Our survey crews look through culverts, plant rooms and damaged buildings on hands and knees. We want a four-wheeled, radio-controlled inspection rover with a camera under a clear dome, a carrying handle and a climbing tail.

1. Quantity: 25 a year. Cost aim: €9,000 each for parts and assembly, with no more than €6,000 of tooling in all.
2. It passes a 600 mm wide opening. It is at most 1,000 mm long and 450 mm high, with handle and tail in any position.
3. One person carries it: at most 12.5 kg ready to run, without payload.
4. It carries 3 kg of payload on top. At least three free places give a payload 15 W and data. Payloads change by hand, without tools.
5. It runs for 3 hours on two of our BB-2557 packs (28.8 V, 99 Wh, 0.55 kg, 112 x 72 x 62 mm). Packs change by hand with the payload in place.
6. It drives at 5 km/h on the level and turns on the spot. With payload it climbs 30°, and 40° for a minute.
7. It passes over 30 mm stones and climbs a 150 mm kerb without falling over backwards.
8. It survives a 300 N knock on any one wheel.
9. The handle holds its set angle against 15 N m, the tail against 25 N m.
10. The camera turns round without end and looks from 15° below level to 80° above. A second, fixed view forward serves for driving.
11. If power is cut on a 30° slope it stops and stays there, without help from software.
12. It works in rain and mud from 0 to 35 °C, and is hosed clean.
13. A failed wheel drive is changed in the field with hand tools.

---

**What slope, turn and knock ask of a wheel**

I expect 9.5 kg for the bare vehicle and about 10.9 kg with camera, radio and tail. With 3 kg of payload that is 13.9 kg, or 136 N. On 200 mm tyres, a 30° slope asks 136 x 0.5 x 0.1 / 4 = 1.7 N m a wheel, and 40° asks 2.2 N m. A turn on the spot drags the tyres sideways. At a friction of 0.7 it takes 0.7 x 136 x 0.25 / (4 x 0.21) = 28 N, or 2.8 N m a wheel. For the knock I design to 350 N.

**Skid steering, with each side belted together**

Steered wheels would save the 2.8 N m, but need pivots and linkages at four exposed corners. I accept skidding as a short overload. A V-belt joins the two wheels of each side, so a wheel that grips can draw on both motors. The belt's rough lower run also pulls the rover over an edge. It hangs 66 mm below the axles, which leaves 34 mm to the ground.

**A motor in each arm**

The axles sit 161 mm beyond the core's ends, so something must bridge that distance. A motor in line with the axle saves a pair of gears, but leaves the bridge empty. I lay the motor lengthwise in a 62 mm tube and turn the drive with module 1.5 mitre gears. One larger motor per side would have to give 3.4 N m continuously. Four 36 mm brushless motors with 45:1 heads give 2 N m each, 5 N m at peak, at 155 rpm: 1.62 m/s, or 5.8 km/h.

The axle is 12 mm 7075 aluminium on bearings 55 mm apart. A 350 N knock at the tyre's middle acts 78 mm outside the outer bearing. At the gear's 3 mm pin hole the moment is 22 N m on a section modulus of about 98 mm³, which gives 230 MPa before the notch effect. The bearings sit in turned aluminium sleeves bonded into printed shells, because a printed bore won't hold a press fit.

A sealed plastic tube traps heat. Two aluminium fins per motor leave through the shells' split. I estimate 5 K/W, so the 12.5 W lost at rated torque and full speed means a rise of 62 K. A thermistor slows the drives from 75 °C and cuts the current back from 85 °C.

**One socket for drives and payloads**

Screwed modules with separate plugs need tools. A twist-lock with male and female halves needs two designs. I use one genderless socket, 17 times: turned over, its lugs drop between those of its mate, and a 23° turn of each collar locks the pair. Six contacts carry supply, ground, a CAN pair and an Ethernet pair; the drives have a stop line in place of Ethernet.

**A frame that carries load past the sockets**

A wheel's knock shouldn't go through collar pins of 4 mm. A phenolic laminate deck (2 mm) and belly (1.5 mm), two folded aluminium bulkheads and four tube stays make a truss round the drives. A stay rises 98 mm over its 210 mm length, so 350 N on one stay becomes 350 / 0.466 = 750 N along it. At its flattened end, beside the bolt hole, 11.2 mm² carry that at 67 MPa. As a strut, the 7.94 x 0.7 mm tube buckles at about 1,600 N.

**Batteries between the belt runs**

Packs that load from above would lie under the payload. They slide in from the sides instead. The belt's runs leave 108 mm between them, and a door 92 mm tall fits there. Each door carries its pack, and two over-centre clips squeeze its gasket.

**Seeing all round**

Endless panning needs a slip ring, and that takes the pan axis. So the pan motor stands to one side and rolls a rubber-tyred wheel on a fixed ring. A gear ring would do the same, but with backlash. The tilt motor turns the camera's cradle directly, from -20° to +90°. Both motors ride on the platform: eight coil wires and four for the camera fill a twelve-way ring. The driving camera looks out of the base's front.

**Hinges that hold a set angle**

A friction clamp slips when wet. A spring-loaded cap locks each arm to its bracket with 24 teeth and six dogs, in steps of 15°. At the tail, 25 N m over two hinges puts 167 N on each dog, or 19 MPa on its flank. Pulled and twisted, a cap stays open, so one person can free both sides. The tail's rollers sit 113 mm from the hinge, so that torque means 25 / 0.113 = 220 N on them.

**Stopping without software**

A spring-applied brake behind each motor holds 0.05 x 45 = 2.25 N m at the wheel, against the 1.7 N m of a 30° slope. The stop line alone lifts the brakes and wakes the motor bridges. It runs through the deck's isolator and a watchdog's switch, so either one stops the rover.

**Making 25 a year**

A steel mould for one of the larger housings would use up the tooling money, and there are 45 plastic shapes besides the rollers. All 45 are sintered in PA12, which asks for walls of about 1.5 to 2 mm, ribs, and slip fits with 0.3 mm of room. Housings round the drives and core get nickel paint as a screen. Plates are routed, sheet parts lasered and folded, axles, sleeves and HDPE rollers turned. Only the tyre and the foam grip get moulds. Motors, gears, bearings, seals, belts, contacts, dome, cameras, radio and computer are bought.

**Cables, building and repair**

All cables run inside. Looms go from a power board in the core to the drives and deck sockets. The bays under the hatches are wet and drain through the belly, so the plugs there are IP68.

Each drive is closed and coupled to its socket on the bench. Stays, drives, boards and looms go on the core, then bulkheads, belly, deck, handles, hatches, radio and camera; doors, belts and wheels come last. To change a drive, take off that side's wheels and belt and the end cap, turn the socket's collars open, undo two screws through the bulkhead and pull out the 17 mm spacer. That leaves room for the 14 mm that the socket needs to part, and the drive comes out sideways.

**Check against the brief**

1. Cost: not costed. Sintering, one socket design and like drives serve it. Parts, assembly and the two moulds must be quoted against €9,000 and €6,000 before release.
2. Size: met. 540 mm over the wing nuts, 907 mm with handle and tail at full reach, 381 mm high.
3. Mass: about 10.9 kg by estimate; to be weighed.
4. Payload: four free deck sockets, each with 0.7 A, which is 20 W at 28.8 V and still 15 W at 22 V. Below 15 / 0.7 = 21.4 V they fall short, so the packs' cut-off and the cables' drop must be checked. Collars turned by hand change payloads without tools: met. 3 kg on a hatch over rough ground: to be tested.
5. Run time: 198 Wh over 3 hours allows 66 W. Electronics and brakes take about 18 W, which leaves 12 W a drive; to be tested. Three 15 W payloads would leave only 3 W for driving, so with them 3 hours are missed. A question to the buyer: may such trips use a second pair of packs? Packs change by hand: met.
6. Speed: 5.8 km/h, met. 30° asks 1.7 of the rated 2 N m, which leaves 0.3 N m for rolling and belt drag, to be measured; 40° and turning are overloads. Heat and grip are to be tested. At 35 °C, rated torque at full speed would reach 97 °C; with the current cut back, a long climb would slow or stop. So the drives lower their speed before their current, as the brief sets no speed for slopes: from 75 °C in the hottest motor all four slow down, to half speed at 85 °C. Of the 12.5 W, gears of 75% efficiency lose 32 / 0.75 - 32 = 11 W; half speed halves that, and the 7 W left give 35 + 7 x 5 = 70 °C.
7. Stones: met on hard ground, with 34 mm at the belts; in mud the 7 mm paddles sink in and leave 27 mm there. The lowest fixed parts, the belt guides, keep 41 - 7 = 34 mm, so a 30 mm stone meets only a moving belt and must lift it, or sink, by 3 mm. Under the guides the belt can rise only 1 mm: to be tested, with a flatter belt facing if stones jam. Kerb: to be tested, once the tipping angle with payload is worked out.
8. Knock: to be tested. At the tyre's outer edge, 300 N upward puts 300 x 118 x 45 / 55 / 98 = 296 MPa on the axle's pin hole. A notch factor of 2 would pass the yield of about 500 MPa, so the notch must be worked out and the axle thickened if need be. A side knock at the rim, the stays' shares of the load and the printed pieces in its path are open too.
9. Handle and tail: 19 MPa on the dogs is under half of PA12's yield of about 45 MPa, but only if all six bear, so their sharing is to be worked out; brackets and their screws are to be tested. The slip fits of teeth and dogs leave about 2° of play each way.
10. Camera: travel met. The radio box and antenna stand in the view to the rear left; the buyer must say whether they may. The driving camera sees straight ahead only with the handle folded down and the front right socket free, which leaves three sockets for payloads.
11. Holding on 30°: brake torque met; grip to be tested.
12. Rain and hosing: to be tested. Heat in the sealed core, radio and camera head at 35 °C isn't worked out yet, and a start at 0 °C is untried. Mud would reach the open contacts of a free deck socket, so each of the four has a dust cap. Printed seats vary, so soft gaskets and O-rings take up the scatter.
13. Drive change: missed for now, and the change itself is to be tested. The spacer's back is dressed to fit, so a new drive may need its own. A thinner spacer with loose shims must replace the dressing; the scatter of the first builds will show how thin.

The model below still has the dressed spacers; the shimmed ones must be drawn and tried before release.

design.py (build123d, millimetres) builds the pieces and their assembly, and ends with product, the parts list, where each made piece names the folder of its shop programs. Part 1 of 4:

FILE: design.py
"""Modular four-wheel inspection rover with camera dome, radio box, carry handle and climbing tail.

x points forward, y left, z up. Four like drive modules plug into the ends of a sealed core; a belt ties the two wheels
of each side together. Drives and payloads hang on one genderless twist-lock socket.
"""
import math
from collections import defaultdict

from build123d import *


# ---------------------------------------------------------------- sizes
WALL, COVER_WALL, PLAY = 1.8, 1.5, 0.3  # sintered pieces: the wall of a housing and of a cover, and the room in a slip fit or an epoxy joint
GLAND = (2.6, 1.5)  # width and depth for an O-ring of 2 mm cord
GASKET_T, GASKET_SEATED, DOOR_GASKET_T, DOOR_GASKET_SEATED = 3, 2, 4, 2.75  # soft closed-cell foam
PILOT = {2.2: 1.7, 2.9: 2.3, 3.5: 2.8}  # thread-forming screws
CLEAR = {2: 2.4, 2.2: 2.5, 2.9: 3.3, 3: 3.4, 3.5: 3.9, 4: 4.5, 5: 5.5, 6: 6.6}
COARSE = {2.9: 3.6}  # ISO 273 coarse, where pegs or spigots locate a sintered piece

# Wheels and belts; heights run outward along the axle from the tyre's inner face
AXLE_X, AXLE_Z, TYRE_Y = 250, 100, 170
TYRE_R, TREAD_R, DRUM_R, DRUM_WALL, TYRE_W = 100, 93, 91.6, 1.8, 80
LUGS, LUG_W, LUG_ROOT, LUG_TIP, TREAD_SEAM = 24, TYRE_W / 2, 10, 3.4, 0.4
BEAD_R, BEAD_Z, BEAD_SQUEEZE = 87, 76, 0.3
RIM_IN, RIM_OUT, RIM_Z, RIM_SCREW_R, RIM_EAR_Z, RIM_EAR_T = 76.5, 90, 78, 70, 73, 4
SPOKES, SPOKE_T, SPOKE_EDGE, WEB_T, WEB_R, WEB_Z, HUB_Z = 8, 1.1, 2, 0.9, 45, 30, 54
HOOPS, HOOP_PITCH, HOOP_R, DRUM_LIP = 9, 7.5, 80.5, 1.4  # ribs behind the dished web and the rim ring
HEX_AF = 17
NUT_H, NUT_AF = 28, 10  # the wing nut's height, and its insert's width across flats
NUT_THREAD, NUT_BORE, NUT_FLANGE, NUT_FLANGE_T = 10, 8.4, 16, 2.5  # the insert's flange covers a DIN 137 M8 washer
BELT_Y, BELT_W, BELT_IN, BELT_OUT, BELT_GRIP, BELT_FLANK = 155, 16, 54, 62, 4, 3
PULLEY_R, PULLEY_W = 61, 22

# Twist-lock socket; angles about its axis, heights from its seat
MATE, SOCKET_BASE, SOCKET_R, SOCKET_HUB_R, SOCKET_NOSE, SOCKET_BORE, SOCKET_PCD = 14, 11, 35.5, 32, 16.2, 19.5, 34
LUG_END, LUG_ARCS, LUG_IN, LUG_TOP = -14, (34.5, 26.5, 30.5, 30.5), 28, 19
PIN_D, PIN_IN, PIN_PARKED, PIN_OPEN, PIN_LOCKED = 4, 25, -28, 5, 28
COLLAR_R, LOBE_R, COLLAR_LIP = 40, 42, 3.3
WIRE_HOLE, SEALED_MOUTH, PEG_D, PEG_L, PEG_HOLE, SOCKET_RIB, SOCKET_RIBS = 16, 4, 5, 2.8, 5.6, 1.4, (45, 62)
FACE_SEAL_R, FACE_CORD, FACE_GLAND, FACE_LIP = 11, 2.4, (3.7, 1.9), 0.3  # each half's own seal; its groove's width, and depth from the mating plane
NOSE_UNDERCUT, LUG_PLAY = 0.5, 0.2  # the dust cap's catch; the room under a lug, so that the lock draws on the seals
CONTACTS, CONTACT_PITCH, CONTACT_ROW, CONTACT_PRESS = 6, 2.8, 2, 1.2  # mating presses each plunger in by 1.2 of its 2 mm
DETENT_AT, DETENT_D, DETENT_DEPTH, DETENT_LEAF = 45, 7, 0.45, (1.2, 46)  # the leaf's thickness and arc

# Drive module, about the crossing of motor axis and axle
DRIVE_Y, TUBE_R, NECK_R, BARREL_R, NOSE = 98, 31, 27, 19, 24
GEAR_M, GEAR_Z, GEAR_FACE, GEAR_TOE, GEAR_BACK, GEAR_PIN, BACKLASH = 1.5, 20, 6, 11.4, 30, 24, 0.2
MOTOR_FACE, MOTOR_D, MOTOR_L, MOTOR_PILOT, MOTOR_PCD, MOTOR_SHAFT = 34, 36, 58, 22, 28, 8
MOTOR_OUTLET, BRAKE_D, BRAKE_L = (21, 40), 22, 12  # where the leads leave; the holding brake behind the motor
PLATE_W, PLATE_H, PLATE_T, PLATE_R = 38, 42, 3, 10
AXLE_D, AXLE_FIT, AXLE_COLLAR, AXLE_FROM, AXLE_TO = 12, 0.03, 15, -24, 118  # it ends beyond the tyre's middle
AXLE_BORE, AXLE_WAIST = (8, 38), (-16, 9)  # hollow up to the gear, and waisted between its two shoulders
STUD_D, STUD_TO, STUD_THREAD = 8, 154, 18
BEARING_D, BEARING_W, SEAL_TRACK, SEAL_D, TRACK_LEAD = 28, 8, 14, 22, 0.5  # bearing 6001 and lip seal 14 x 22 x 4
SLEEVE_D, SLEEVE_L, SLEEVE_RIM, SLEEVE_RIM_L = 32, 13, 34, 2
INNER_BEARING_D, INNER_BEARING_W, INNER_SHOULDER = 24, 6, 21.5  # bearing 6901
INNER_SLEEVE_D, INNER_SLEEVE_L, INNER_SLEEVE_RIM = 27, 7.5, 29
FIN_T, FIN_BEND, FIN_X, FIN_Y, FIN_L, FIN_H, FIN_STRAP = 0.76, 1, -54.5, -38, 110, 40, 35
FIN_SADDLE_R, FIN_SADDLE, FIN_CORNER, FIN_RELIEF = MOTOR_D / 2 + 0.05, (10, 70), 6, 1.5  # the saddle's ends in degrees from the shells' split
HUB_FROM, HUB_TO, HUB_FLANGE, HUB_FLANGE_T, HUB_PIN, CROSS_PIN, PIN_SEAT = 44, 86, 24, 2, 79, 3, 2.98
SHELL_SCREWS = [(-78, 24.5), (-78, -24.5), (19.5, 38), (-19.5, 38), (18, -23.5), (-18, -23.5)]
NOSE_SCREWS, NOSE_PAD = [(22, 10), (-14, -10)], ((-21, 29), 15)  # the pad's limits in y and its half height
CAP_KEY, SEAT_D, SEAT_T, SEAT_SQUARE = 8, 76, 2, 44  # key and square
DRIVE_BOARD_D, DRIVE_BOARD_BORE, DRIVE_BOARD_Z, DRIVE_BOARD_HOLES = 55, 12, 14, [(0, 22), (0, -22)]

# Core
CORE_X, CORE_Y, CORE_LOW, CORE_HIGH = 89, 160, 52, 148
COAMING_X, COAMING_Y, COAMING_R, COAMING_LIP, COAMING_PAD, WELL_D = 70, 110, 10, 6, 33, 24
DOOR_X, DOOR_Y, BAY_X, BAY_H = 72, 172, 64, 40
DOOR_GASKET, BATTERY_PAD = ((BAY_X + 6.5, BAY_H + 4.5, 4), (BAY_X, BAY_H, 4)), (60, 20, 8)
CLIP_Z, CLIP_H, CLIP_PLATE, CLIP_R, CLIP_OPEN, DOOR_PIN = 95, 43, 36, 6, 135, (78.5, 176.5)
DOOR_LUG_R, DOOR_LUG_Z, DOOR_BEVEL, CAM_R, PAST_CENTRE = 4, (24, 30), 6.5, 2.5, 10
DOOR_PIN_D, DOOR_PIN_L, DOOR_PIN_HEAD, DOOR_PIN_THREAD, DOOR_PIN_SLOT = 3, 2 * CLIP_H + 5, (5.5, 2), 8, (1.6, 0.9)
BAIL_D, BAIL_X, BAIL_R, BAIL_END, BAIL_AT = 3, 59, 4.5, 14, (0, 171.5, 150)
BATTERY, BATTERY_Y, POST_Y = (112, 72, 62), 92, 83.5  # BB-2557 pattern
PACK_ARM, PACK_HOOK, RAIL_LEAD = (3.8, 1.8, 14), (2.5, 40), (7, 3.5)  # the door's arms and their hooks; length and flare of the rails' mouths
GROMMET_Y, GROMMET_Z, SHELF_Z, BUSH_L, COAMING_SCREW = 28, 160, 162, 19.5, 75
CORE_RIB = (78.5, 24)  # the edge of the ribs behind a drive, and their distance from its axis
FEED_TIE_Y = DRIVE_Y - CORE_RIB[1] - 3.5
RESISTOR, RESISTOR_HOLES, RESISTOR_Z, RESISTOR_CABLE_Z = (28, 50, 15), [(-10.7, -20), (10.7, 20)], 116, 108
CORE_FLOOR, FLOOR_CELLS, FLOOR_RIB, BAY_RIBS = 66, 6, 1.2, (110, 134)  # the boards' floor lies on a grid of ribs above the belly plate
BOARD_T, BOARD_Z = 1.6, CORE_FLOOR + 6
POWER_BOARD, POWER_AT, POWER_HOLES = (78, 140), (-24, 0), (70, 132)
COMPUTER, COMPUTER_AT, COMPUTER_HOLES = (40, 55), (41, -38), (33, 48)
NETWORK, NETWORK_AT, NETWORK_HOLES = (44, 44), (41, 38), (36, 36)

# Chassis
DECK_X, DECK_Y, DECK_Z, DECK_T, DECK_NOTCH = 326, 138, 177, 2, (312, 116)
UNDER_DECK = DECK_Z - DECK_T
RAIL_H, RAIL_T = 12, 1.5
BELLY_X, BELLY_T, BELLY_SCREW_Y, LEG_SCREW = 308, 1.5, 105, (300, 128)
DRAIN_X, DRAIN_Y, DRAIN, DRAIN_HOLE = range(160, 217, 8), 118, (24, 4), (184, 92)
GUIDE_SCREWS = [(64, 130), (77, 130)]
SPACER, BULKHEAD_Y, SHEET, BEND_R, FLANGE = 17, 124.5, 1.21, 1.5, 17.5
BULKHEAD_X = AXLE_X + NOSE + SPACER + SHEET
BULKHEAD_TAB, BULKHEAD_SHOULDER, CLINCH_HOLE = (94, 116), 155, 5.4
WINDOW, WINDOW_Y, WINDOW_Z = (50, 18, 6), 88, (69, 133)  # above and below the spacers, away from the resistor
EAR_ROOT, EAR_Y, EAR_Z, EAR_FROM, EAR_GAP = 47.5, 50, (158, 171.5), 4, 0.1  # an ear of the web and one of the top flange lap at each stay
STAY_D, STAY_WALL, STAY_FLAT, STAY_END, STAY_HOLE, STAY_LUG = 7.94, 0.7, 18, 6, 4.1, (7, 6)  # 5/16 in tube; the lug's radius and half width
STAY_Y, STAY_FOOT, STAY_HEAD = EAR_Y + 2 * SHEET + EAR_GAP + STAY_WALL, (96, 67), (282, 165)
END_SCREW_X, END_SCREW_Y, END_PLATE_T = 282, (-105, -42, 42, 105), 3
END_WINDOW = (296, 320, 60)  # in the deck, under the end plate
LATCH, LATCH_HOLE = (289, 76), 8.4
PAWL_L, PAWL_REACH, PAWL_PEG = 13, 12, 5
BRACKET_SCREWS, BRACKET_SCREW_Y = (237, 276), 128
SOCKET_X, SOCKET_Y = 203, 62
HATCH_X, HATCH_Y, HATCH_T, HATCH_SCREW = (112, 257), 113, 5, 41
OPENING_X, OPENING_Y, OPENING_R, DECK_LUG_X, DECK_LUG_Y = (121, 244), 104, 4, (139, 155), 88
HATCH_SLIDE, HATCH_RIB, HATCH_RIB_DEPTH, HATCH_RIB_AT, HOOK_PLAY = 6, 1.2, 11, 23, 0.1  # ribs pass each socket on all four sides
TIE_AT = (148, SOCKET_Y - HATCH_RIB_AT)
CENTRE_PLATE, CENTRE_T, CENTRE_SCREW, KNOB_ANGLE, KNOB_SCREW_Z = (142, 16, 113), 0.76, (54, 93), 40, 9
CENTRE_WASHER = (6.4, 18, 1)
CENTRE_BREAK = 0.3  # chamfer on the plates' open edge

# Handles and tail, about the hinge; y runs outward from the bracket's middle
HINGE, HINGE_R, FORK, CHEEKS, FOOT_Y = (332, 127, 185), 17, (-4, 4), (-10, 12), (-7, 10)
ARM_L, ARM_ANGLE, ARM_RANGE, ARM_HOLE, ARM_BOSS, ARM_FACES = 62, 46, (-74, 106), 32, 30, (-19, -4, 8)
STOP_R, STOP_ARC, SPLINE_TEETH, SPLINE_R, LOCK_TRAVEL, HEEL_Z, LEG_T = 14.5, 30, 24, 11.2, 4.5, -25, 6
DOGS, DOG_R, DOG_W = 6, 13.5, 4.5
HINGE_PIN_D, HINGE_PIN_L, HINGE_HEAD, HINGE_THREAD, HINGE_SLOT = 8, 19.5, (14, 3), (5, 8), (1.6, 1.4)
LOCK_SPRING = dict(wire=0.7, outer=10.6, active_coils=3, free_length=16, fitted_length=9.5)
HINGE_RELIEF = (3.8, 1.5)
HINGE_HEAD_Y, SPLINE_END, DOG_END = FORK[0] - 1.5 - LOCK_SPRING["fitted_length"], FORK[1] - LOCK_TRAVEL + 0.8, CHEEKS[1] - LOCK_TRAVEL + PLAY
BAR_D, BAR_WALL, BAR_HALF = 25.4, 0.7, HINGE[1] + ARM_FACES[1]
PLUG_D, PLUG_L = 23.8, 9
GRIP_HALF, GRIP_R, GRIP_VALLEY, GRIP_RIBS = 78, 20.5, 18.7, 9
TAIL_ANGLE, TAIL_L, TAIL_FACES, TAIL_SCREWS, ROLLER_AT = 37, 98, (-9, 15), (38, 64), (51, -20)
TAIL_LOW, TAIL_HIGH = 1, 17
TAIL_POCKETS = [(24, 30.5), (45.5, 56.5), (71.5, 78)]  # between bar and roller block
TAIL_RANGE = (-39, 72)  # the rear arms' stops keep the rollers off the tyres and the grip off the antenna
ROLLER_Y, ROLLER_D, ROLLER_W, ROLLER_BORE, ROLLER_EDGE, SHOULDER_L = 20.2, 80, 35.5, 8.1, 3, 65
ROLLER_DISH, ROLLER_DISH_DEPTH, ROLLER_FILLET = (10, 36), 16, 3

# Camera head; heights from the back of its socket
BASE_X, BASE_Y, BASE_CORNER, BASE_LOW, BASE_TOP = 76, 60, 16, 19, 65
DOME_R, DOME_WALL, DOME_Z, RING_R, RING_H = 55, 2, 120, 61, 7
RING_SCREWS, NECK_SCREWS = (56, 176, 296), (105, 225, 345)
TURRET_R, TILT_Z, TURRET_SLOT, NOSE_CAMERA = 40, 116, 23, (-20, 41)
POST_R, POST_ANGLES, TRACK_Z, PLATFORM_Z, PAN_BEARING_Z, CAP_PCD = 46, (0, 110, 250), 55, 56, 46, 38
TRACK_R, PAN_WHEEL_R, PAN_SQUEEZE, PAN_FACE, TILT_FACE, STEPPER_EARS = 29.5, 14.5, 0.6, 21, -19, 14
PAN_MOTOR_Z = TRACK_Z + PAN_WHEEL_R - PAN_SQUEEZE
PAN_CORD, CODE_MARKS, TILT_RANGE, TILT_STOP = 4, 24, (-20, 90), (7, 10.5, 20)  # the stop's radii and arc
TILT_PIN_D, TILT_PIN_L = 4, 10
SENSOR_X, HEAD_BOARD_Z, SLIP_RING_Z = -25.5, 27, PAN_BEARING_Z - 9
FLOOR_TOP, HEAD_GASKET, NECK_BORE, NECK_SEAL_Z, DOME_SEAL_Z, NOSE_X = BASE_LOW + 3, (1.5, 4.5), 62, 7.5, BASE_TOP + 7, 58
CAMERA_BOARD, CAMERA_BOARD_AT, CAMERA_HOLES = (48, 82), (-47, 0), (40, 74)
ENCODER, ENCODER_AT, ENCODER_HOLES = (36, 36), (42, 27), (29, 29)

# Radio box; heights from the back of its socket
RADIO_X, RADIO_Y, RADIO_LOW, RADIO_SEAM, RADIO_TOP = 90, 59, -11, 36, 60
RADIO_ARCH, RADIO_POST = (76, 46), (13, 0.6)  # width and rise of the corner posts
RADIO_SCREWS = [(x, y) for x in (-83, 0, 83) for y in (-52, 52)]
RADIO_SPIGOTS, SPIGOT_D, SPIGOT_H, SPIGOT_SLOT = [(x, y) for x, y in RADIO_SCREWS if x == 0], 5.4, 1, 6.8
MODEM, MODEM_AT, MODEM_HOLES, MODEM_Z = (44, 70), (54, 0), (36, 62), 9
RADIO_GASKET = (1.1, 4.1)  # its edges, in from the box's sides
ANTENNA_AT, ANTENNA_OUT, ANTENNA_L = (-39, 26), 27, 138

# Headers of the bought boards: (y, length)
HEADER_H, COMPUTER_HEADERS, NETWORK_HEADERS = 6, [(-22, 10), (22, 8)], [(-17, 8), (17, 22)]
MODEM_HEADERS, MODEM_COAX, ENCODER_HEADERS = [(-30, 16), (30, 16)], (-18, 14), [(-13, 14)]

DRIVE_BACK = AXLE_X - CORE_X - 2 * MATE  # from the axle to the seat of the drive's socket
INNER_SEAT, TRACK_L, STAY_L = AXLE_FROM + INNER_BEARING_W, HUB_FROM - GEAR_BACK - BEARING_W, math.dist(STAY_FOOT, STAY_HEAD)
ADD, CUT = Mode.ADD, Mode.SUBTRACT
X, Y, Z = Vector(1, 0, 0), Vector(0, 1, 0), Vector(0, 0, 1)
WAY = {"x": X, "y": Y, "z": Z}


# ---------------------------------------------------------------- features
def across(axis, at):
    """The sketch plane square to an axis: (x, y) for z, (x, z) for y, (y, z) for x."""
    return {"z": Plane.XY.offset(at), "y": Plane.XZ.offset(-at), "x": Plane.YZ.offset(at)}[axis]


def polar(r, angle):
    return r * math.cos(math.radians(angle)), r * math.sin(math.radians(angle))


def circle_of(r, count, start=0):
    return [polar(r, start + 360 * k / count) for k in range(count)]


def corners(pitch, middle=(0, 0)):
    return [(middle[0] + a * pitch[0] / 2, middle[1] + b * pitch[1] / 2) for a in (-1, 1) for b in (-1, 1)]


def mirrored(x, y):
    return corners((2 * x, 2 * y))


def rod(d, start, end, at=((0, 0),), axis="z", mode=ADD, bore=0):
    """Round bosses or holes along an axis."""
    with BuildSketch(across(axis, start)) as sketch:
        with Locations(*at):
            Circle(d / 2)
            if bore:
                Circle(bore / 2, mode=CUT)
    extrude(sketch.sketch, end - start, dir=WAY[axis], mode=mode)


def slab(u, v, start, end, r=0, axis="z", mode=ADD, at=((0, 0),)):
    """Pads or pockets between the limits u and v, with corner radius r."""
    with BuildSketch(across(axis, start)) as sketch:
        with Locations(*[(a + sum(u) / 2, b + sum(v) / 2) for a, b in at]):
            size = abs(u[1] - u[0]), abs(v[1] - v[0])
            RectangleRounded(*size, r) if r else Rectangle(*size)
    extrude(sketch.sketch, end - start, dir=WAY[axis], mode=mode)


def both(half):
    return -half, half


def outline(points, plane, r=0):
    with BuildSketch(plane) as sketch:
        with BuildLine():
            Polyline(*points, close=True)
        make_face()
        if r:
            fillet(sketch.vertices(), r)
    return sketch.sketch


def repeat(solid, angles, mode=ADD):
    """A circular pattern about z."""
    add([solid.rotate(Axis.Z, a) for a in angles], mode=mode)


def every(count, start=0):
    return [start + 360 * k / count for k in range(count)]


def prism(points, start, end, axis="z", r=0, mode=ADD, angles=(0,)):
    repeat(extrude(outline(points, across(axis, start), r), end - start, dir=WAY[axis], mode=Mode.PRIVATE), angles, mode)


def turned(profile, arc=360, angles=(0,), r=0, mode=ADD):
    """A profile of (radius, z) revolved about z; with arc, sectors that begin at the angles."""
    repeat(revolve(outline(profile, Plane.XZ, r), Axis.Z, arc, mode=Mode.PRIVATE), angles, mode)


def band(r0, r1, z0, z1):
    return [(r0, z0), (r1, z0), (r1, z1), (r0, z1)]


def radial(d, r0, r1, z, angles, mode=ADD):
    """Pins or holes that point at the z axis."""
    repeat(Solid.make_cylinder(d / 2, r1 - r0, Plane((r0, 0, z), z_dir=X)), angles, mode)


def lead_in(d, z, way, size=0.5):
    """A chamfer at the mouth of a central bore that runs from z along way (1 or -1)."""
    turned([(0, z), (d / 2 + size, z), (d / 2, z + way * size), (0, z + way * size)], mode=CUT)


def hexagon(af):
    return circle_of(af / math.sqrt(3), 6, 30)


def socket_screws(x=0, y=0):
    return [(x + u, y + v) for u, v in circle_of(SOCKET_PCD / 2, 4, 45)]


def socket_pegs(x=0, y=0):
    return [(x + u, y + v) for u, v in circle_of(SOCKET_PCD / 2, 4)]


def socket_seat(start, end, at=((0, 0),)):
    """The wire passage, four screw holes and four peg holes under each socket."""
    rod(WIRE_HOLE, start, end, at, mode=CUT)
    rod(COARSE[2.9], start, end, [p for middle in at for p in socket_screws(*middle)], mode=CUT)
    rod(PEG_HOLE, start, end, [p for middle in at for p in socket_pegs(*middle)], mode=CUT)


def flatted(d, flat, start, end, axis="z", mode=ADD):
    """A D-shaped shaft or bore; flat is measured from its axis."""
    with BuildSketch(across(axis, start)) as sketch:
        Circle(d / 2)
        with Locations((flat + d / 2, 0)):
            Rectangle(d, d, mode=CUT)
    extrude(sketch.sketch, end - start, dir=WAY[axis], mode=mode)


def folded(points, start, end, axis):
    """A bent strip of the bulkhead's sheet; the points follow its outer face and turn left."""
    with BuildSketch(across(axis, start)) as sketch:
        with BuildLine():
            FilletPolyline(*points, radius=BEND_R + SHEET)
            offset(amount=SHEET, side=Side.LEFT)
        make_face()
    extrude(sketch.sketch, end - start, dir=WAY[axis])


def capsule(r, low, centre, mode=ADD):
    """An upright cylinder with a round top."""
    with BuildSketch(Plane.XZ) as sketch:
        with BuildLine():
            Polyline((0, centre + r), (0, low), (r, low), (r, centre))
            CenterArc((0, centre), r, 0, 90)
        make_face()
    repeat(revolve(sketch.sketch, Axis.Z, mode=Mode.PRIVATE), [180], mode)


# ---------------------------------------------------------------- twist-lock socket
def detents(angle=0):
    return circle_of(SOCKET_HUB_R - DETENT_DEPTH + DETENT_D / 2, 2, angle + DETENT_AT)


def make_socket_body():
    """Genderless: turned over about x, its lugs drop into the pockets of a like body, one way round only."""
    neck, way, floor, wall = SOCKET_NOSE - NOSE_UNDERCUT, PIN_D / 2 + PLAY, MATE - FACE_GLAND[1], FACE_SEAL_R + FACE_GLAND[0]
    rib = [(21, 0), (31, 0), (31, 4), (34, 4), (34, 10), (21, 10)]
    with BuildPart() as body:
        turned([(0, 0), (SOCKET_HUB_R - 0.5, 0), (SOCKET_HUB_R, 0.5), (SOCKET_HUB_R, COLLAR_LIP), (SOCKET_R, COLLAR_LIP), (SOCKET_R, SOCKET_BASE),
                (neck, SOCKET_BASE), (neck, SOCKET_BASE + 0.9), (SOCKET_NOSE, SOCKET_BASE + 1.8), (SOCKET_NOSE, MATE - 0.1), (0, MATE - 0.1)])
        turned([(13, 0), (18.8, 0), (18.8, 2.6), (20.4, 2.6), (20.4, 9.4), (11.7, 9.4), (11.7, 4), (13, 3)], mode=CUT)  # cored out between ribs
        turned([(23.4, 0), (30, 0), (30, 5), (33.5, 5), (33.5, 7), (26, 7), (26, 9.4), (21.6, 9.4), (21.6, 2.6), (23.4, 2.6)], mode=CUT)
        turned(band(25, 33.5, 6, 9.4), 36, every(4, LUG_END - 24), mode=CUT)
        prism(rib, *both(SOCKET_RIB / 2), "y", angles=[a for start in SOCKET_RIBS for a in every(4, start)])
        prism(rib, *both(way + SOCKET_RIB), "y", angles=every(4, PIN_OPEN))
        prism(band(11.5, 21, 0, 10), *both(SOCKET_RIB), "y", angles=every(8))
        rod(6.2, 0, 10, socket_screws())
        rod(PEG_D, -PEG_L, 3, socket_pegs())  # pegs locate it and take its torque off the screws
        chamfer(body.edges().group_by(Axis.Z)[0], 0.5)
        rod(PILOT[2.9], 0, 9.8, socket_screws(), mode=CUT)
        turned(band(19.8, 19.8 + GLAND[0], 0, GLAND[1]), mode=CUT)  # O-ring 40 x 2 round the screws
        turned([(FACE_SEAL_R, floor), (wall, floor), (wall, MATE), (FACE_SEAL_R + FACE_LIP, MATE)], mode=CUT)  # the seal is stretched over a dovetail
        for arc, quarter in zip(LUG_ARCS, every(4)):
            turned(band(LUG_IN - 0.3, 37, 2 * MATE - LUG_TOP - LUG_PLAY, SOCKET_BASE), arc + 1, [-quarter - LUG_END - 0.5], mode=CUT)
            turned([(LUG_IN, SOCKET_BASE), (SOCKET_R, SOCKET_BASE), (SOCKET_R, LUG_TOP - 0.8), (SOCKET_R - 0.8, LUG_TOP), (LUG_IN + 0.6, LUG_TOP),
                    (LUG_IN, LUG_TOP - 0.6)], arc, [quarter + LUG_END - arc])
        roof = MATE + PIN_D / 2
        turned(band(PIN_IN, 37, roof - PIN_D - PLAY, roof), LUG_END - PIN_PARKED + 6, every(4, PIN_PARKED - 4.5), mode=CUT)  # pin slots
        prism([(0.5, roof + 0.9), (-4, roof), (-4, MATE), (0.5, MATE)], PIN_IN, 37, "x", mode=CUT, angles=every(4, LUG_END))  # ramps draw the seal tight
        prism(band(PIN_IN - 0.4, 37, *both(way)), 0, SOCKET_BASE, mode=CUT, angles=every(4, PIN_OPEN))  # the pins' way in
        rod(DETENT_D + PLAY, 1, COLLAR_LIP, [p for a in (PIN_PARKED, PIN_OPEN, PIN_LOCKED) for p in detents(a)], mode=CUT)
        rod(SOCKET_BORE + PLAY, 0, MATE, mode=CUT)
        flatted(SOCKET_BORE + 3 + PLAY, SOCKET_BORE / 2 + 0.3, 0, 2, mode=CUT)  # the flat clocks the contacts
        lead_in(SOCKET_BORE + PLAY, 2, 1, 0.4)
    return body.part


def make_lock_collar():
    """Open, its four pins stand between the lugs; locked, they lie at the ends of the mate's slots; parked, in its own body's."""
    inner, leaf = SOCKET_R + PLAY, SOCKET_HUB_R + PLAY + DETENT_LEAF[0]
    with BuildPart() as collar:
        turned([(SOCKET_HUB_R + PLAY, PLAY), (COLLAR_R - 0.6, PLAY), (COLLAR_R, 1), (COLLAR_R, 4), (COLLAR_R - 0.5, 4.5), (COLLAR_R - 0.5, 10),
                (COLLAR_R - 1.3, 10.8), (inner, 10.8), (inner, COLLAR_LIP), (SOCKET_HUB_R + PLAY, COLLAR_LIP)])
        prism([(-9, 11), (-4, 6.5), (4, 6.5), (9, 11)], 33, 45, "x", mode=CUT, angles=every(4, 73))  # scallops
        turned([(inner + 1, PLAY), (LOBE_R, PLAY), (LOBE_R, 11.4), (inner + 1, 11.4)], 20, every(4, 38), r=1.4)  # finger lobes
        prism(band(inner, inner + 4, -2.7, 2.7), 3, MATE + PIN_D / 2 + 0.2, r=0.8, angles=every(4))
        radial(PIN_D, PIN_IN, inner + 1, MATE, every(4))
        rod(DETENT_D, 1.4, COLLAR_LIP, detents())  # noses with 30 degree flanks, each on a leaf that a slot frees from the lip
        turned(band(leaf, leaf + 1, 0, COLLAR_LIP), DETENT_LEAF[1], every(2, DETENT_AT - DETENT_LEAF[1] / 2), mode=CUT)
        prism(band(COLLAR_R - 0.9, LOBE_R, *both(0.25)), 0, 11, mode=CUT, angles=every(2, 16))  # seams, each with a dimple
        radial(1.8, COLLAR_R - 1.3, LOBE_R, 6.5, every(2, 16), CUT)
    return collar.part


def make_socket_cap():
    """A dust cap, lifted by its overhanging rim. Six curved tongues click under the socket's nose, with 30 degree ramps both ways."""
    bore, bead, roof, tongue = SOCKET_NOSE + PLAY / 2, SOCKET_NOSE + PLAY / 2 - NOSE_UNDERCUT, 3.2, 2
    seal, crest = FACE_SEAL_R + FACE_CORD / 2, MATE - FACE_GLAND[1] + FACE_CORD - SOCKET_BASE - PLAY
    with BuildPart() as cap:
        turned([(0, 4.8), (23, 4.8), (24, 3.8), (24, roof), (bore + tongue, roof), (bore + tongue, 0), (bore, 0), (bore, roof), (0, roof)])
        turned(band(bore - 1, bore + tongue + 0.8, roof - 0.8, roof), 40, every(6), mode=CUT)  # slits
        turned(band(bore - 1, bore + tongue + 0.8, 0, roof), 4, every(6), mode=CUT)
        turned([(bore + 0.5, 0), (bore, 0), (bead, 0.8), (bead, 1.15), (bore, 2.05), (bore + 0.5, 2.05)], 8, every(6, 4))
        turned(band(bore + tongue + 0.8, bore + tongue + 1.8, 0, roof))  # guards the tongues
        rod(2 * (FACE_SEAL_R + FACE_CORD) + 1, roof, roof + CONTACT_PRESS / 2, mode=CUT)  # clears the contacts
        turned([(seal - 0.8, 4), (seal - 0.4, crest), (seal + 0.4, crest), (seal + 0.8, 4)])  # a narrow bead presses into the seal
    return cap.part


def make_contact_insert(sealed=False, mated=False):
    """Each way has a sprung plunger and a fixed pad, in two rows along x: turned over, the mate's pads meet its plungers."""
    top, row = MATE + CONTACT_PRESS / 2, [CONTACT_PITCH * (k - (CONTACTS - 1) / 2) for k in range(CONTACTS)]
    with BuildPart() as insert:
        rod(SOCKET_BORE - 0.1, 0, 9)
        flatted(SOCKET_BORE + 3, SOCKET_BORE / 2 + 0.2, 0, 2)
        rod(2.2, 9, top, [(x, -CONTACT_ROW) for x in row])
        rod(1.2, 9, top - CONTACT_PRESS if mated else top, [(x, CONTACT_ROW) for x in row])
        if sealed:
            rod(13, -SEALED_MOUTH, 0)  # push-pull receptacle
            rod(9.5, -SEALED_MOUTH, 10.2 - SEALED_MOUTH, mode=CUT, bore=5)
        else:
            slab(both(5.1), both(3.6), 0, 6.2, mode=CUT)  # Micro-Fit 2x3 header
    return insert.part


def make_socket_seal():
    """It meets the mate's seal face to face; each is squeezed by a fifth, with 50 N."""
    return make_ring(2 * FACE_SEAL_R, 2 * (FACE_SEAL_R + FACE_CORD), FACE_CORD)


# ---------------------------------------------------------------- drive module
def make_drive_shell(side):
    """side 1 is the shell under the screw heads, -1 the one they bite into."""
    # Liquid gasket seals the split with the fins' straps in it, the screw bosses and the cap's bead
    back, plate = 3 - DRIVE_BACK, (-MOTOR_FACE - PLAY - WALL, PLATE_T + WALL - MOTOR_FACE)
    with BuildPart() as tube:
        revolve(outline([(back, 0), (back, TUBE_R), (-66, TUBE_R), (-58, NECK_R), (-26, NECK_R), (-8, 17), (-8, 0)], Plane.XY), Axis.X)
    with BuildPart() as room:  # the bosses run out into the tube's wall, so that the counterbores stay outside the sealed room
        revolve(outline([(back, 0), (back, 26.2), (back + 2.8, 26.2), (back + 2.8, TUBE_R - 2.3), (back + 12, TUBE_R - 2.3), (back + 14, TUBE_R - WALL),
                         (-66.5, TUBE_R - WALL), (-58.5, NECK_R - WALL), (plate[0], NECK_R - WALL), (plate[0], 18.3), (plate[1], 18.3), (plate[1], NECK_R - 2.2),
                         (-26.5, NECK_R - 2.2), (-8, 14.5), (-8, 0)], Plane.XY), Axis.X)
        rod(8.8, -10, TUBE_R, [*SHELL_SCREWS[:2], SHELL_SCREWS[-1]], mode=CUT)
        slab(both(4.4), both(2.5), -10, TUBE_R, mode=CUT, at=[(x, y + math.copysign(2.5, y)) for x, y in SHELL_SCREWS[:2]])
    with BuildPart() as shell:
        add(tube.part)
        rod(2 * BARREL_R, INNER_SEAT - SLEEVE_RIM_L, GEAR_BACK + SLEEVE_L, axis="y")
        rod(INNER_SLEEVE_D + 5, INNER_SEAT - INNER_SLEEVE_L - 2, INNER_SEAT, axis="y")
        slab(NOSE_PAD[0], both(NOSE_PAD[1]), 10, NOSE, 2, "x")  # nose pad for the spacer
        slab((-8, 16), both(13), 19.5, NOSE, 2, "x", CUT)
        add(room.part, mode=CUT)
        rod(8, -7, 7, SHELL_SCREWS[2:])
        slab(both((PLATE_H + PLAY) / 2), both((PLATE_W + PLAY) / 2), -MOTOR_FACE - PLAY, PLATE_T - MOTOR_FACE, PLATE_R, "x", CUT)
        rod(SLEEVE_RIM + PLAY, INNER_SEAT, GEAR_BACK + SLEEVE_RIM_L, axis="y", mode=CUT)
        rod(SLEEVE_D + PLAY, 0, GEAR_BACK + SLEEVE_L, axis="y", mode=CUT)
        rod(INNER_SLEEVE_RIM + PLAY, INNER_SEAT - SLEEVE_RIM_L, 0, axis="y", mode=CUT)
        rod(INNER_SLEEVE_D + PLAY, INNER_SEAT - INNER_SLEEVE_L - 0.2, 0, axis="y", mode=CUT)
        slab(both((FIN_STRAP + PLAY) / 2), (FIN_Y, 0), *both(FIN_T + 0.1), mode=CUT, at=[(FIN_X, 0)])  # the fins' way out
        slab(both(CAP_KEY / 2), (side * 23.5, side * 29.5), back, back + 7, axis="x")  # key through the cap's neck and bead
        rod(2, back, -60, [polar(TUBE_R + 0.3, side * a) for a in (48, 132)], "x", CUT)  # lengthwise seams
        for x, depth, width in ((back + 9, 0.8, 5), (-88, 0.6, 2)):  # shallow pockets round the tube
            for angle in (22, 66, 114, 158):
                with Locations(Pos(x, *polar(TUBE_R, side * angle)) * Rot(side * angle, 0, 0)):
                    Box(width, 2 * depth, 10, mode=CUT)
        split(bisect_by=Plane.XY, keep=Keep.TOP if side > 0 else Keep.BOTTOM)
        if side > 0:
            rod(CLEAR[2.9], 0, 5, SHELL_SCREWS, mode=CUT)
            rod(6, 5, TUBE_R, SHELL_SCREWS, mode=CUT)
        else:
            rod(PILOT[2.9], -9, 0, SHELL_SCREWS, mode=CUT)
        rod(5, NOSE - 7.5, NOSE, [NOSE_SCREWS[side < 0]], "x", CUT)
    return shell.part


def make_drive_cap():
    """Carries the drive's socket outside and its board inside; its bead is trapped between the shells."""
    with BuildPart() as cap:
        turned([(0, 0), (TUBE_R, 0), (TUBE_R, 3), (26, 3), (26, 6), (28.5, 6), (28.5, 7.5), (28, 8), (23.5, 8), (23.5, 3), (0, 3)])
        for way in (1, -1):
            slab((way * 22, way * TUBE_R), both(CAP_KEY / 2 + 0.1), 3, 8, mode=CUT)
        rod(4.8, 3, 8, DRIVE_BOARD_HOLES)
        rod(6.5, 6, DRIVE_BOARD_Z, DRIVE_BOARD_HOLES)
        rod(PILOT[2.9], DRIVE_BOARD_Z - 7, DRIVE_BOARD_Z, DRIVE_BOARD_HOLES, mode=CUT)
        socket_seat(0, 3)
    return cap.part


def make_drive_seat():
    """The round pad on the core's end. It takes its socket on the bench; its square then keys into the core's wall, where epoxy seals it."""
    with BuildPart() as seat:
        rod(SEAT_D, -SEAT_T, 0)
        slab(both(SEAT_SQUARE / 2), both(SEAT_SQUARE / 2), -SEAT_T - WALL, -SEAT_T, 3)
        chamfer(seat.faces().sort_by(Axis.Z)[0].edges(), 0.4)
        socket_seat(-SEAT_T - WALL, 0)
    return seat.part


def make_motor_plate():
    with BuildPart() as plate:
        slab(both(PLATE_W / 2), both(PLATE_H / 2), 0, PLATE_T, PLATE_R)
        rod(MOTOR_PILOT, 0, PLATE_T, mode=CUT)
        rod(CLEAR[3], 0, PLATE_T, circle_of(MOTOR_PCD / 2, 4, 45), mode=CUT)
    return plate.part


def make_motor_fin():
    """Its saddle is bonded to gearhead and motor with thermal epoxy; its strap leaves through the shells' split, and its blade stands in the open bay."""
    # On the drive's inner side
    start, end = FIN_SADDLE
    with BuildPart() as fin:
        with BuildSketch(Plane.YZ):
            with BuildLine():
                FilletPolyline((FIN_Y, FIN_H), (FIN_Y, 0), (-FIN_SADDLE_R / math.cos(math.radians(start)), 0), polar(FIN_SADDLE_R, 180 - start), radius=FIN_BEND + FIN_T)
                CenterArc((0, 0), FIN_SADDLE_R, 180 - start, start - end)
                offset(amount=FIN_T, side=Side.LEFT)
            make_face()
        extrude(amount=FIN_STRAP / 2, both=True)
        slab(both(FIN_L / 2), (FIN_BEND + FIN_T + FIN_RELIEF, FIN_H), FIN_Y, FIN_Y + FIN_T, FIN_CORNER, "y")
    return fin.part


def make_gearmotor():
    """Planetary head, brushless motor, Hall board and spring-applied brake; the mounting face is z = 0."""
    r = MOTOR_D / 2
    with BuildPart() as motor:
        turned([(4.05, 10), (4.05, -2), (MOTOR_PILOT / 2 - 0.02, -2), (MOTOR_PILOT / 2 - 0.02, 0), (r, 0), (r, 29), (r - 1, 29), (r - 1, 31), (r, 31),
                (r, MOTOR_L - 1), (r - 1, MOTOR_L), (0, MOTOR_L), (0, 10)])
        rod(BRAKE_D, MOTOR_L, MOTOR_L + BRAKE_L)
        rod(3, 0, 7, circle_of(MOTOR_PCD / 2, 4, 45), mode=CUT)
        slab(both(4), both(5), MOTOR_OUTLET[1] - 8, MOTOR_OUTLET[1], 1, at=circle_of(MOTOR_OUTLET[0], 2))
    return motor.part


def make_gearmotor_shaft():
    with BuildPart() as shaft:
        turned([(0, 13), (MOTOR_SHAFT / 2 - 0.5, 13), (MOTOR_SHAFT / 2, 13.5), (MOTOR_SHAFT / 2, MOTOR_FACE + 9.9), (0, MOTOR_FACE + 9.9)])
        radial(CROSS_PIN, -5, 5, GEAR_PIN, [0], CUT)
    return shaft.part


def make_mitre_gear(bore):
    """Straight mitre gear with its cone's apex at the origin; the flanks are involutes on the back cone."""
    cone, hub = GEAR_M * GEAR_Z / math.sqrt(2), bore / 2 + 4
    base = cone * math.cos(math.radians(20))

    def involute(r):
        pressure = math.acos(min(base / r, 1))
        return math.tan(pressure) - pressure

    def flank(r, side):
        x, y = polar(r, side * math.degrees((math.pi * GEAR_M - BACKLASH) / (4 * cone) + involute(cone) - involute(r)))
        return x - cone, y

    radii = [base + (cone + GEAR_M - base) * k / 4 for k in range(5)]
    with BuildPart() as tooth:
        for distance in (cone, cone - GEAR_FACE):
            with BuildSketch(Plane((X + Z).normalized() * distance, x_dir=X - Z, z_dir=X + Z)):
                left, right = ([Vector(flank(r, side)) * (distance / cone) for r in [cone - 1.6 * GEAR_M, *radii]] for side in (1, -1))
                with BuildLine():
                    Spline(*left[1:])
                    Spline(*right[1:])
                    Line(left[-1], right[-1])
                    Polyline(left[1], left[0], right[0], right[1])
                make_face()
        loft(ruled=True)
    with BuildPart() as gear:
        turned([(bore / 2, GEAR_TOE), (9.5, GEAR_TOE), (13.8, 16.5), (13.8, 18), (hub, 19), (hub, GEAR_BACK - 1), (hub - 2, GEAR_BACK - 1), (hub - 2, GEAR_BACK),
                (bore / 2, GEAR_BACK)])
        repeat(tooth.part, every(GEAR_Z))
        lead_in(bore, GEAR_TOE, 1)
        radial(CROSS_PIN, -11, 11, GEAR_PIN, [0], CUT)
    return gear.part


def axle_profile():
    r, collar, stud = (AXLE_D - AXLE_FIT) / 2, AXLE_COLLAR / 2, STUD_D / 2
    return [(r - 0.5, AXLE_FROM), (r, AXLE_FROM + 0.5), (r, INNER_SEAT), (collar, INNER_SEAT), (collar, GEAR_TOE), (r, GEAR_TOE), (r, AXLE_TO - 2), (stud, AXLE_TO),
            (stud, STUD_TO - 0.8), (stud - 0.8, STUD_TO)]


def make_axle():
    with BuildPart() as axle:
        turned([(0, AXLE_FROM), *axle_profile(), (0, STUD_TO)])
        rod(AXLE_BORE[0], AXLE_FROM, AXLE_FROM + AXLE_BORE[1], mode=CUT)
        turned(band(AXLE_D / 2, AXLE_COLLAR, *AXLE_WAIST), mode=CUT)
        for z in (GEAR_PIN, HUB_PIN):
            radial(PIN_SEAT, -7, 7, z, [0], CUT)
    return axle.part


def sleeve_profiles():
    """Outside and bore, both from the bearing's end."""
    return ([(SLEEVE_RIM / 2, 0), (SLEEVE_RIM / 2, SLEEVE_RIM_L), (SLEEVE_D / 2, SLEEVE_RIM_L), (SLEEVE_D / 2, SLEEVE_L - 0.5), (SLEEVE_D / 2 - 0.5, SLEEVE_L)],
            [(BEARING_D / 2 + 0.4, 0), (BEARING_D / 2 - 0.01, 0.4), (BEARING_D / 2 - 0.01, BEARING_W), (SEAL_D / 2, BEARING_W), (SEAL_D / 2, SLEEVE_L - 0.5),
             (SEAL_D / 2 + 0.5, SLEEVE_L)])


def make_bearing_sleeve():
    outside, bore = sleeve_profiles()
    with BuildPart() as sleeve:
        turned(outside + bore[::-1])
    return sleeve.part


def inner_sleeve_bore():
    """From the bearing's end."""
    seat = INNER_BEARING_D / 2 - 0.01
    return [(seat + 0.4, 0), (seat, 0.4), (seat, INNER_BEARING_W), (INNER_SHOULDER / 2, INNER_BEARING_W), (INNER_SHOULDER / 2, INNER_SLEEVE_L)]


def make_inner_sleeve():
    with BuildPart() as sleeve:
        turned([(INNER_SLEEVE_RIM / 2, 0), (INNER_SLEEVE_RIM / 2, SLEEVE_RIM_L), (INNER_SLEEVE_D / 2, SLEEVE_RIM_L), (INNER_SLEEVE_D / 2, INNER_SLEEVE_L),
                *inner_sleeve_bore()[::-1]])
    return sleeve.part


def make_seal_track():
    """The hardened, plunge-ground ring on which the lip seal runs; retaining compound holds it and seals its bore."""
    with BuildPart() as track:
        rod(SEAL_TRACK, 0, TRACK_L, bore=AXLE_D)
        chamfer(track.edges().group_by(Axis.Z)[-1].sort_by(SortBy.RADIUS)[-1], TRACK_LEAD)
    return track.part


def make_drive_hub():
    length = HUB_TO - HUB_FROM
    with BuildPart() as hub:
        prism(hexagon(HEX_AF), 0, length)
        turned([(HEX_AF / 2 - 0.5, length), (HEX_AF / 2 + 2.5, length), (HEX_AF / 2 + 2.5, length - 3)], mode=CUT)
        rod(HUB_FLANGE, 0, HUB_FLANGE_T)
        rod(AXLE_D, 0, length, mode=CUT)
        lead_in(AXLE_D, 0, 1)
        radial(CROSS_PIN, -10, 10, HUB_PIN - HUB_FROM, [0], CUT)
    return hub.part


# ---------------------------------------------------------------- wheels and belts
def belt_half_width(r):
    return BELT_W / 2 - BELT_FLANK * (BELT_OUT - r) / (BELT_OUT - BELT_IN)


def make_pulley():
    floor = BELT_IN - 1
    half = [(8, PULLEY_W / 2), (12.5, PULLEY_W / 2), (12.5, 4), (16, WALL / 2), (floor - 3, WALL / 2), (floor - 1.5, belt_half_width(floor) + 1),
            (PULLEY_R, belt_half_width(PULLEY_R) + 1.6), (PULLEY_R, belt_half_width(PULLEY_R)), (floor, belt_half_width(floor))]
    with BuildPart() as pulley:
        turned(half + [(r, -z) for r, z in half[::-1]])
        rod(27, -5, 5, circle_of(33, 6), mode=CUT)
        prism(hexagon(HEX_AF + PLAY), *both(PULLEY_W / 2), mode=CUT)
        lead_in(HEX_AF, -PULLEY_W / 2, 1, 2)
    return pulley.part


def make_belt():
    """V-belt with a rough top, lying in the xy plane round both pulleys."""
    section = [(BELT_IN, -belt_half_width(BELT_IN)), (BELT_OUT, -BELT_W / 2), (BELT_OUT + 1, -BELT_W / 2), (BELT_OUT + 1, BELT_W / 2),
               (BELT_OUT, BELT_W / 2), (BELT_IN, belt_half_width(BELT_IN))]
    pitch, rows = 8, 3
    with BuildPart() as half:
        prism(section, *both(AXLE_X), "x")
        add(Pos(AXLE_X, 0) * Rot(0, 0, -90) * revolve(outline(section, Plane.XZ), Axis.Z, 180, mode=Mode.PRIVATE))
        for row in range(rows):  # the pimples of the facing, on the straight runs only
            peaks = range(-184 + row % 2 * pitch // 2, 185, pitch)
            saw = [p for x in peaks for p in ((x - pitch / 2, BELT_OUT + 1.2), (x, BELT_OUT + BELT_GRIP))]
            low = -BELT_W / 2 + 0.4 + row * 5.2
            prism([(saw[0][0], BELT_OUT + 0.5), *saw, (peaks[-1] + pitch / 2, BELT_OUT + 0.5)], low, low + 4.8)
    with BuildPart() as belt:
        repeat(half.part, every(2))
    return belt.part

def make_wheel_centre():
    """Hoops under the drum carry a stone's load to the spokes."""
    bore, dish, lip = DRUM_R - DRUM_WALL, (HOOPS - 1) * HOOP_PITCH, RIM_IN + COVER_WALL + 0.2
    edge = [(RIM_IN, 68), (RIM_SCREW_R, 68), (20, HUB_Z + 2.5)]
    with BuildPart() as wheel:
        turned([(lip, 0), (DRUM_R, 0), (DRUM_R, BEAD_Z - 0.6), (DRUM_R - 0.6, BEAD_Z), (lip, BEAD_Z), (lip, BEAD_Z - DRUM_LIP), (bore, BEAD_Z - DRUM_LIP),
                (bore, DRUM_LIP), (lip, DRUM_LIP)])
        for k in range(1, HOOPS + 1):
            turned(band(HOOP_R, DRUM_R - 1, k * HOOP_PITCH, k * HOOP_PITCH + WEB_T))
        turned([(0, WEB_Z), (WEB_R + 0.4, WEB_Z), (HOOP_R, dish), (HOOP_R + 1, dish), (HOOP_R + 1, dish + WEB_T), (HOOP_R - 0.4, dish + WEB_T),
                (WEB_R, WEB_Z + WEB_T), (0, WEB_Z + WEB_T)])
        turned([(0, -4), (13, -4), (13, 16), (8.5, 22), (8.5, HUB_Z - 6), (12, HUB_Z - 2), (12, HUB_Z), (0, HUB_Z)])
        rod(42, HUB_Z - 8, HUB_Z + 3, bore=42 - 2 * DRUM_LIP)
        prism([(7, 2), (12, 2), (40, WEB_Z + 0.5), (DRUM_R - 24, WEB_Z + 0.5), (HOOP_R + 1, 1), (DRUM_R - 1, 1), (DRUM_R - 1, BEAD_Z - 1), (HOOP_R - 1, BEAD_Z - 1),
               (HOOP_R - 1, 68), *edge, (20, HUB_Z - 8), (7, HUB_Z - 8)], *both(SPOKE_T / 2), "y", angles=every(SPOKES))
        prism(edge + [(r, z - SPOKE_EDGE) for r, z in edge[::-1]], *both(SPOKE_EDGE / 2), "y", angles=every(SPOKES))
        rod(7, 58, RIM_EAR_Z, circle_of(RIM_SCREW_R, 4))
        rod(PILOT[3.5], RIM_EAR_Z - 11.5, RIM_EAR_Z, circle_of(RIM_SCREW_R, 4), mode=CUT)
        prism(hexagon(HEX_AF + PLAY), -4, HUB_TO + DRIVE_Y - TYRE_Y + 1, mode=CUT)
        rod(AXLE_D + 0.2, 0, AXLE_TO + DRIVE_Y - TYRE_Y + 1, mode=CUT)
        lead_in(HEX_AF, -4, 1, 2)
        rod(STUD_D + 0.4, 0, HUB_Z, mode=CUT)
    return wheel.part


def make_rim_ring():
    face = TYRE_W + 0.5
    with BuildPart() as ring:
        turned([(RIM_IN, 69), (RIM_IN + 1, 69), (RIM_IN + COVER_WALL, 69.5), (RIM_IN + COVER_WALL, face - COVER_WALL), (BEAD_R, face - COVER_WALL),
                (BEAD_R, RIM_Z), (RIM_OUT - 0.3, RIM_Z), (RIM_OUT - 0.3, face - 0.8), (RIM_OUT - 1.1, face), (RIM_IN + 0.6, face), (RIM_IN, face - 0.6)])
        prism(band(RIM_SCREW_R - 4.5, RIM_IN + 1.5, -4.5, 4.5), RIM_EAR_Z, RIM_EAR_Z + RIM_EAR_T, r=3, angles=every(4))
        rod(CLEAR[3.5], RIM_EAR_Z, face, circle_of(RIM_SCREW_R, 4), mode=CUT)
    return ring.part


def make_tyre():
    """Two staggered rows of paddles meet at the mould's seam; the rim ring squeezes its bead against the drum."""
    flank = [(TREAD_R - 1, LUG_ROOT / 2 + 1), (TREAD_R + 2, 0.28 * LUG_ROOT), (TYRE_R, LUG_TIP / 2)]
    lug = [(r, -v) for r, v in flank] + flank[::-1]
    bead = RIM_Z + BEAD_SQUEEZE
    with BuildPart() as tyre:
        turned([(DRUM_R, 0), (TREAD_R, 0), (TREAD_R, TYRE_W), (RIM_OUT, TYRE_W), (RIM_OUT, bead), (BEAD_R, bead), (BEAD_R, BEAD_Z), (DRUM_R, BEAD_Z)])
        turned([(TREAD_R - TREAD_SEAM, LUG_W - 2 * TREAD_SEAM), (TREAD_R + TREAD_SEAM, LUG_W), (TREAD_R - TREAD_SEAM, LUG_W + 2 * TREAD_SEAM)])
        prism(lug, LUG_W, TYRE_W, r=0.4, angles=every(LUGS))
        prism(lug, 0, LUG_W, r=0.4, angles=every(LUGS, 180 / LUGS))
    return tyre.part


def make_wing_nut():
    with BuildPart() as wing:
        with BuildSketch(Plane.XZ) as ear:
            Polygon((5, 10), (36, 18), (34, 48), (12, 43), (5, 20), align=None)
            for corner, r in (((36, 18), 15), ((34, 48), 11), ((12, 43), 11)):
                fillet(ear.vertices().sort_by_distance((*corner, 0))[0], r)
        extrude(amount=3, both=True)
        fillet(wing.edges().filter_by(Plane.XZ).filter_by_position(Axis.X, 6, 40), 2.2)
    with BuildPart() as nut:
        turned([(0, 0), (11.5, 0), (11.5, 3), (10.5, 4), (10.5, 17), (12.5, 19), (12.5, NUT_H - 3), (10.5, NUT_H), (0, NUT_H)])
        repeat(wing.part, every(2))
        prism(hexagon(NUT_AF + PLAY), 0, NUT_H, mode=CUT)
        rod(NUT_FLANGE + PLAY, 0, NUT_FLANGE_T, mode=CUT)  # seat of the insert's flange
        turned([(0, 0), (7, 0), (7, 12), (STUD_D / 2, 15), (0, 15)], mode=CUT)  # cored out
    return nut.part


def make_nut_insert():
    """It runs through the wing nut and bears on the washer with its own flange: steel carries the wheel's clamp force, and the plastic only turns it."""
    with BuildPart() as insert:
        prism(hexagon(NUT_AF), 0, NUT_H)
        rod(NUT_FLANGE, 0, NUT_FLANGE_T)
        rod(STUD_D, 0, NUT_H, mode=CUT)
        rod(NUT_BORE, 0, NUT_H - NUT_THREAD, mode=CUT)
        lead_in(NUT_BORE, 0, 1)
    return insert.part


# ---------------------------------------------------------------- core
def board_bosses():
    return corners(POWER_HOLES, POWER_AT) + corners(COMPUTER_HOLES, COMPUTER_AT) + corners(NETWORK_HOLES, NETWORK_AT)


def guide_screws():
    return [p for at in GUIDE_SCREWS for p in mirrored(*at)]


def coaming_window():
    """The way into the core from above; each corner keeps a pad for a deck screw or the isolator."""
    x, y, u, v = COAMING_X - COAMING_LIP, COAMING_Y - COAMING_LIP, COAMING_X - COAMING_PAD, COAMING_Y - COAMING_PAD
    half = [(x, -v), (x, v), (u, v), (u, y), (-u, y), (-u, v)]
    return half + [(-a, -b) for a, b in half]
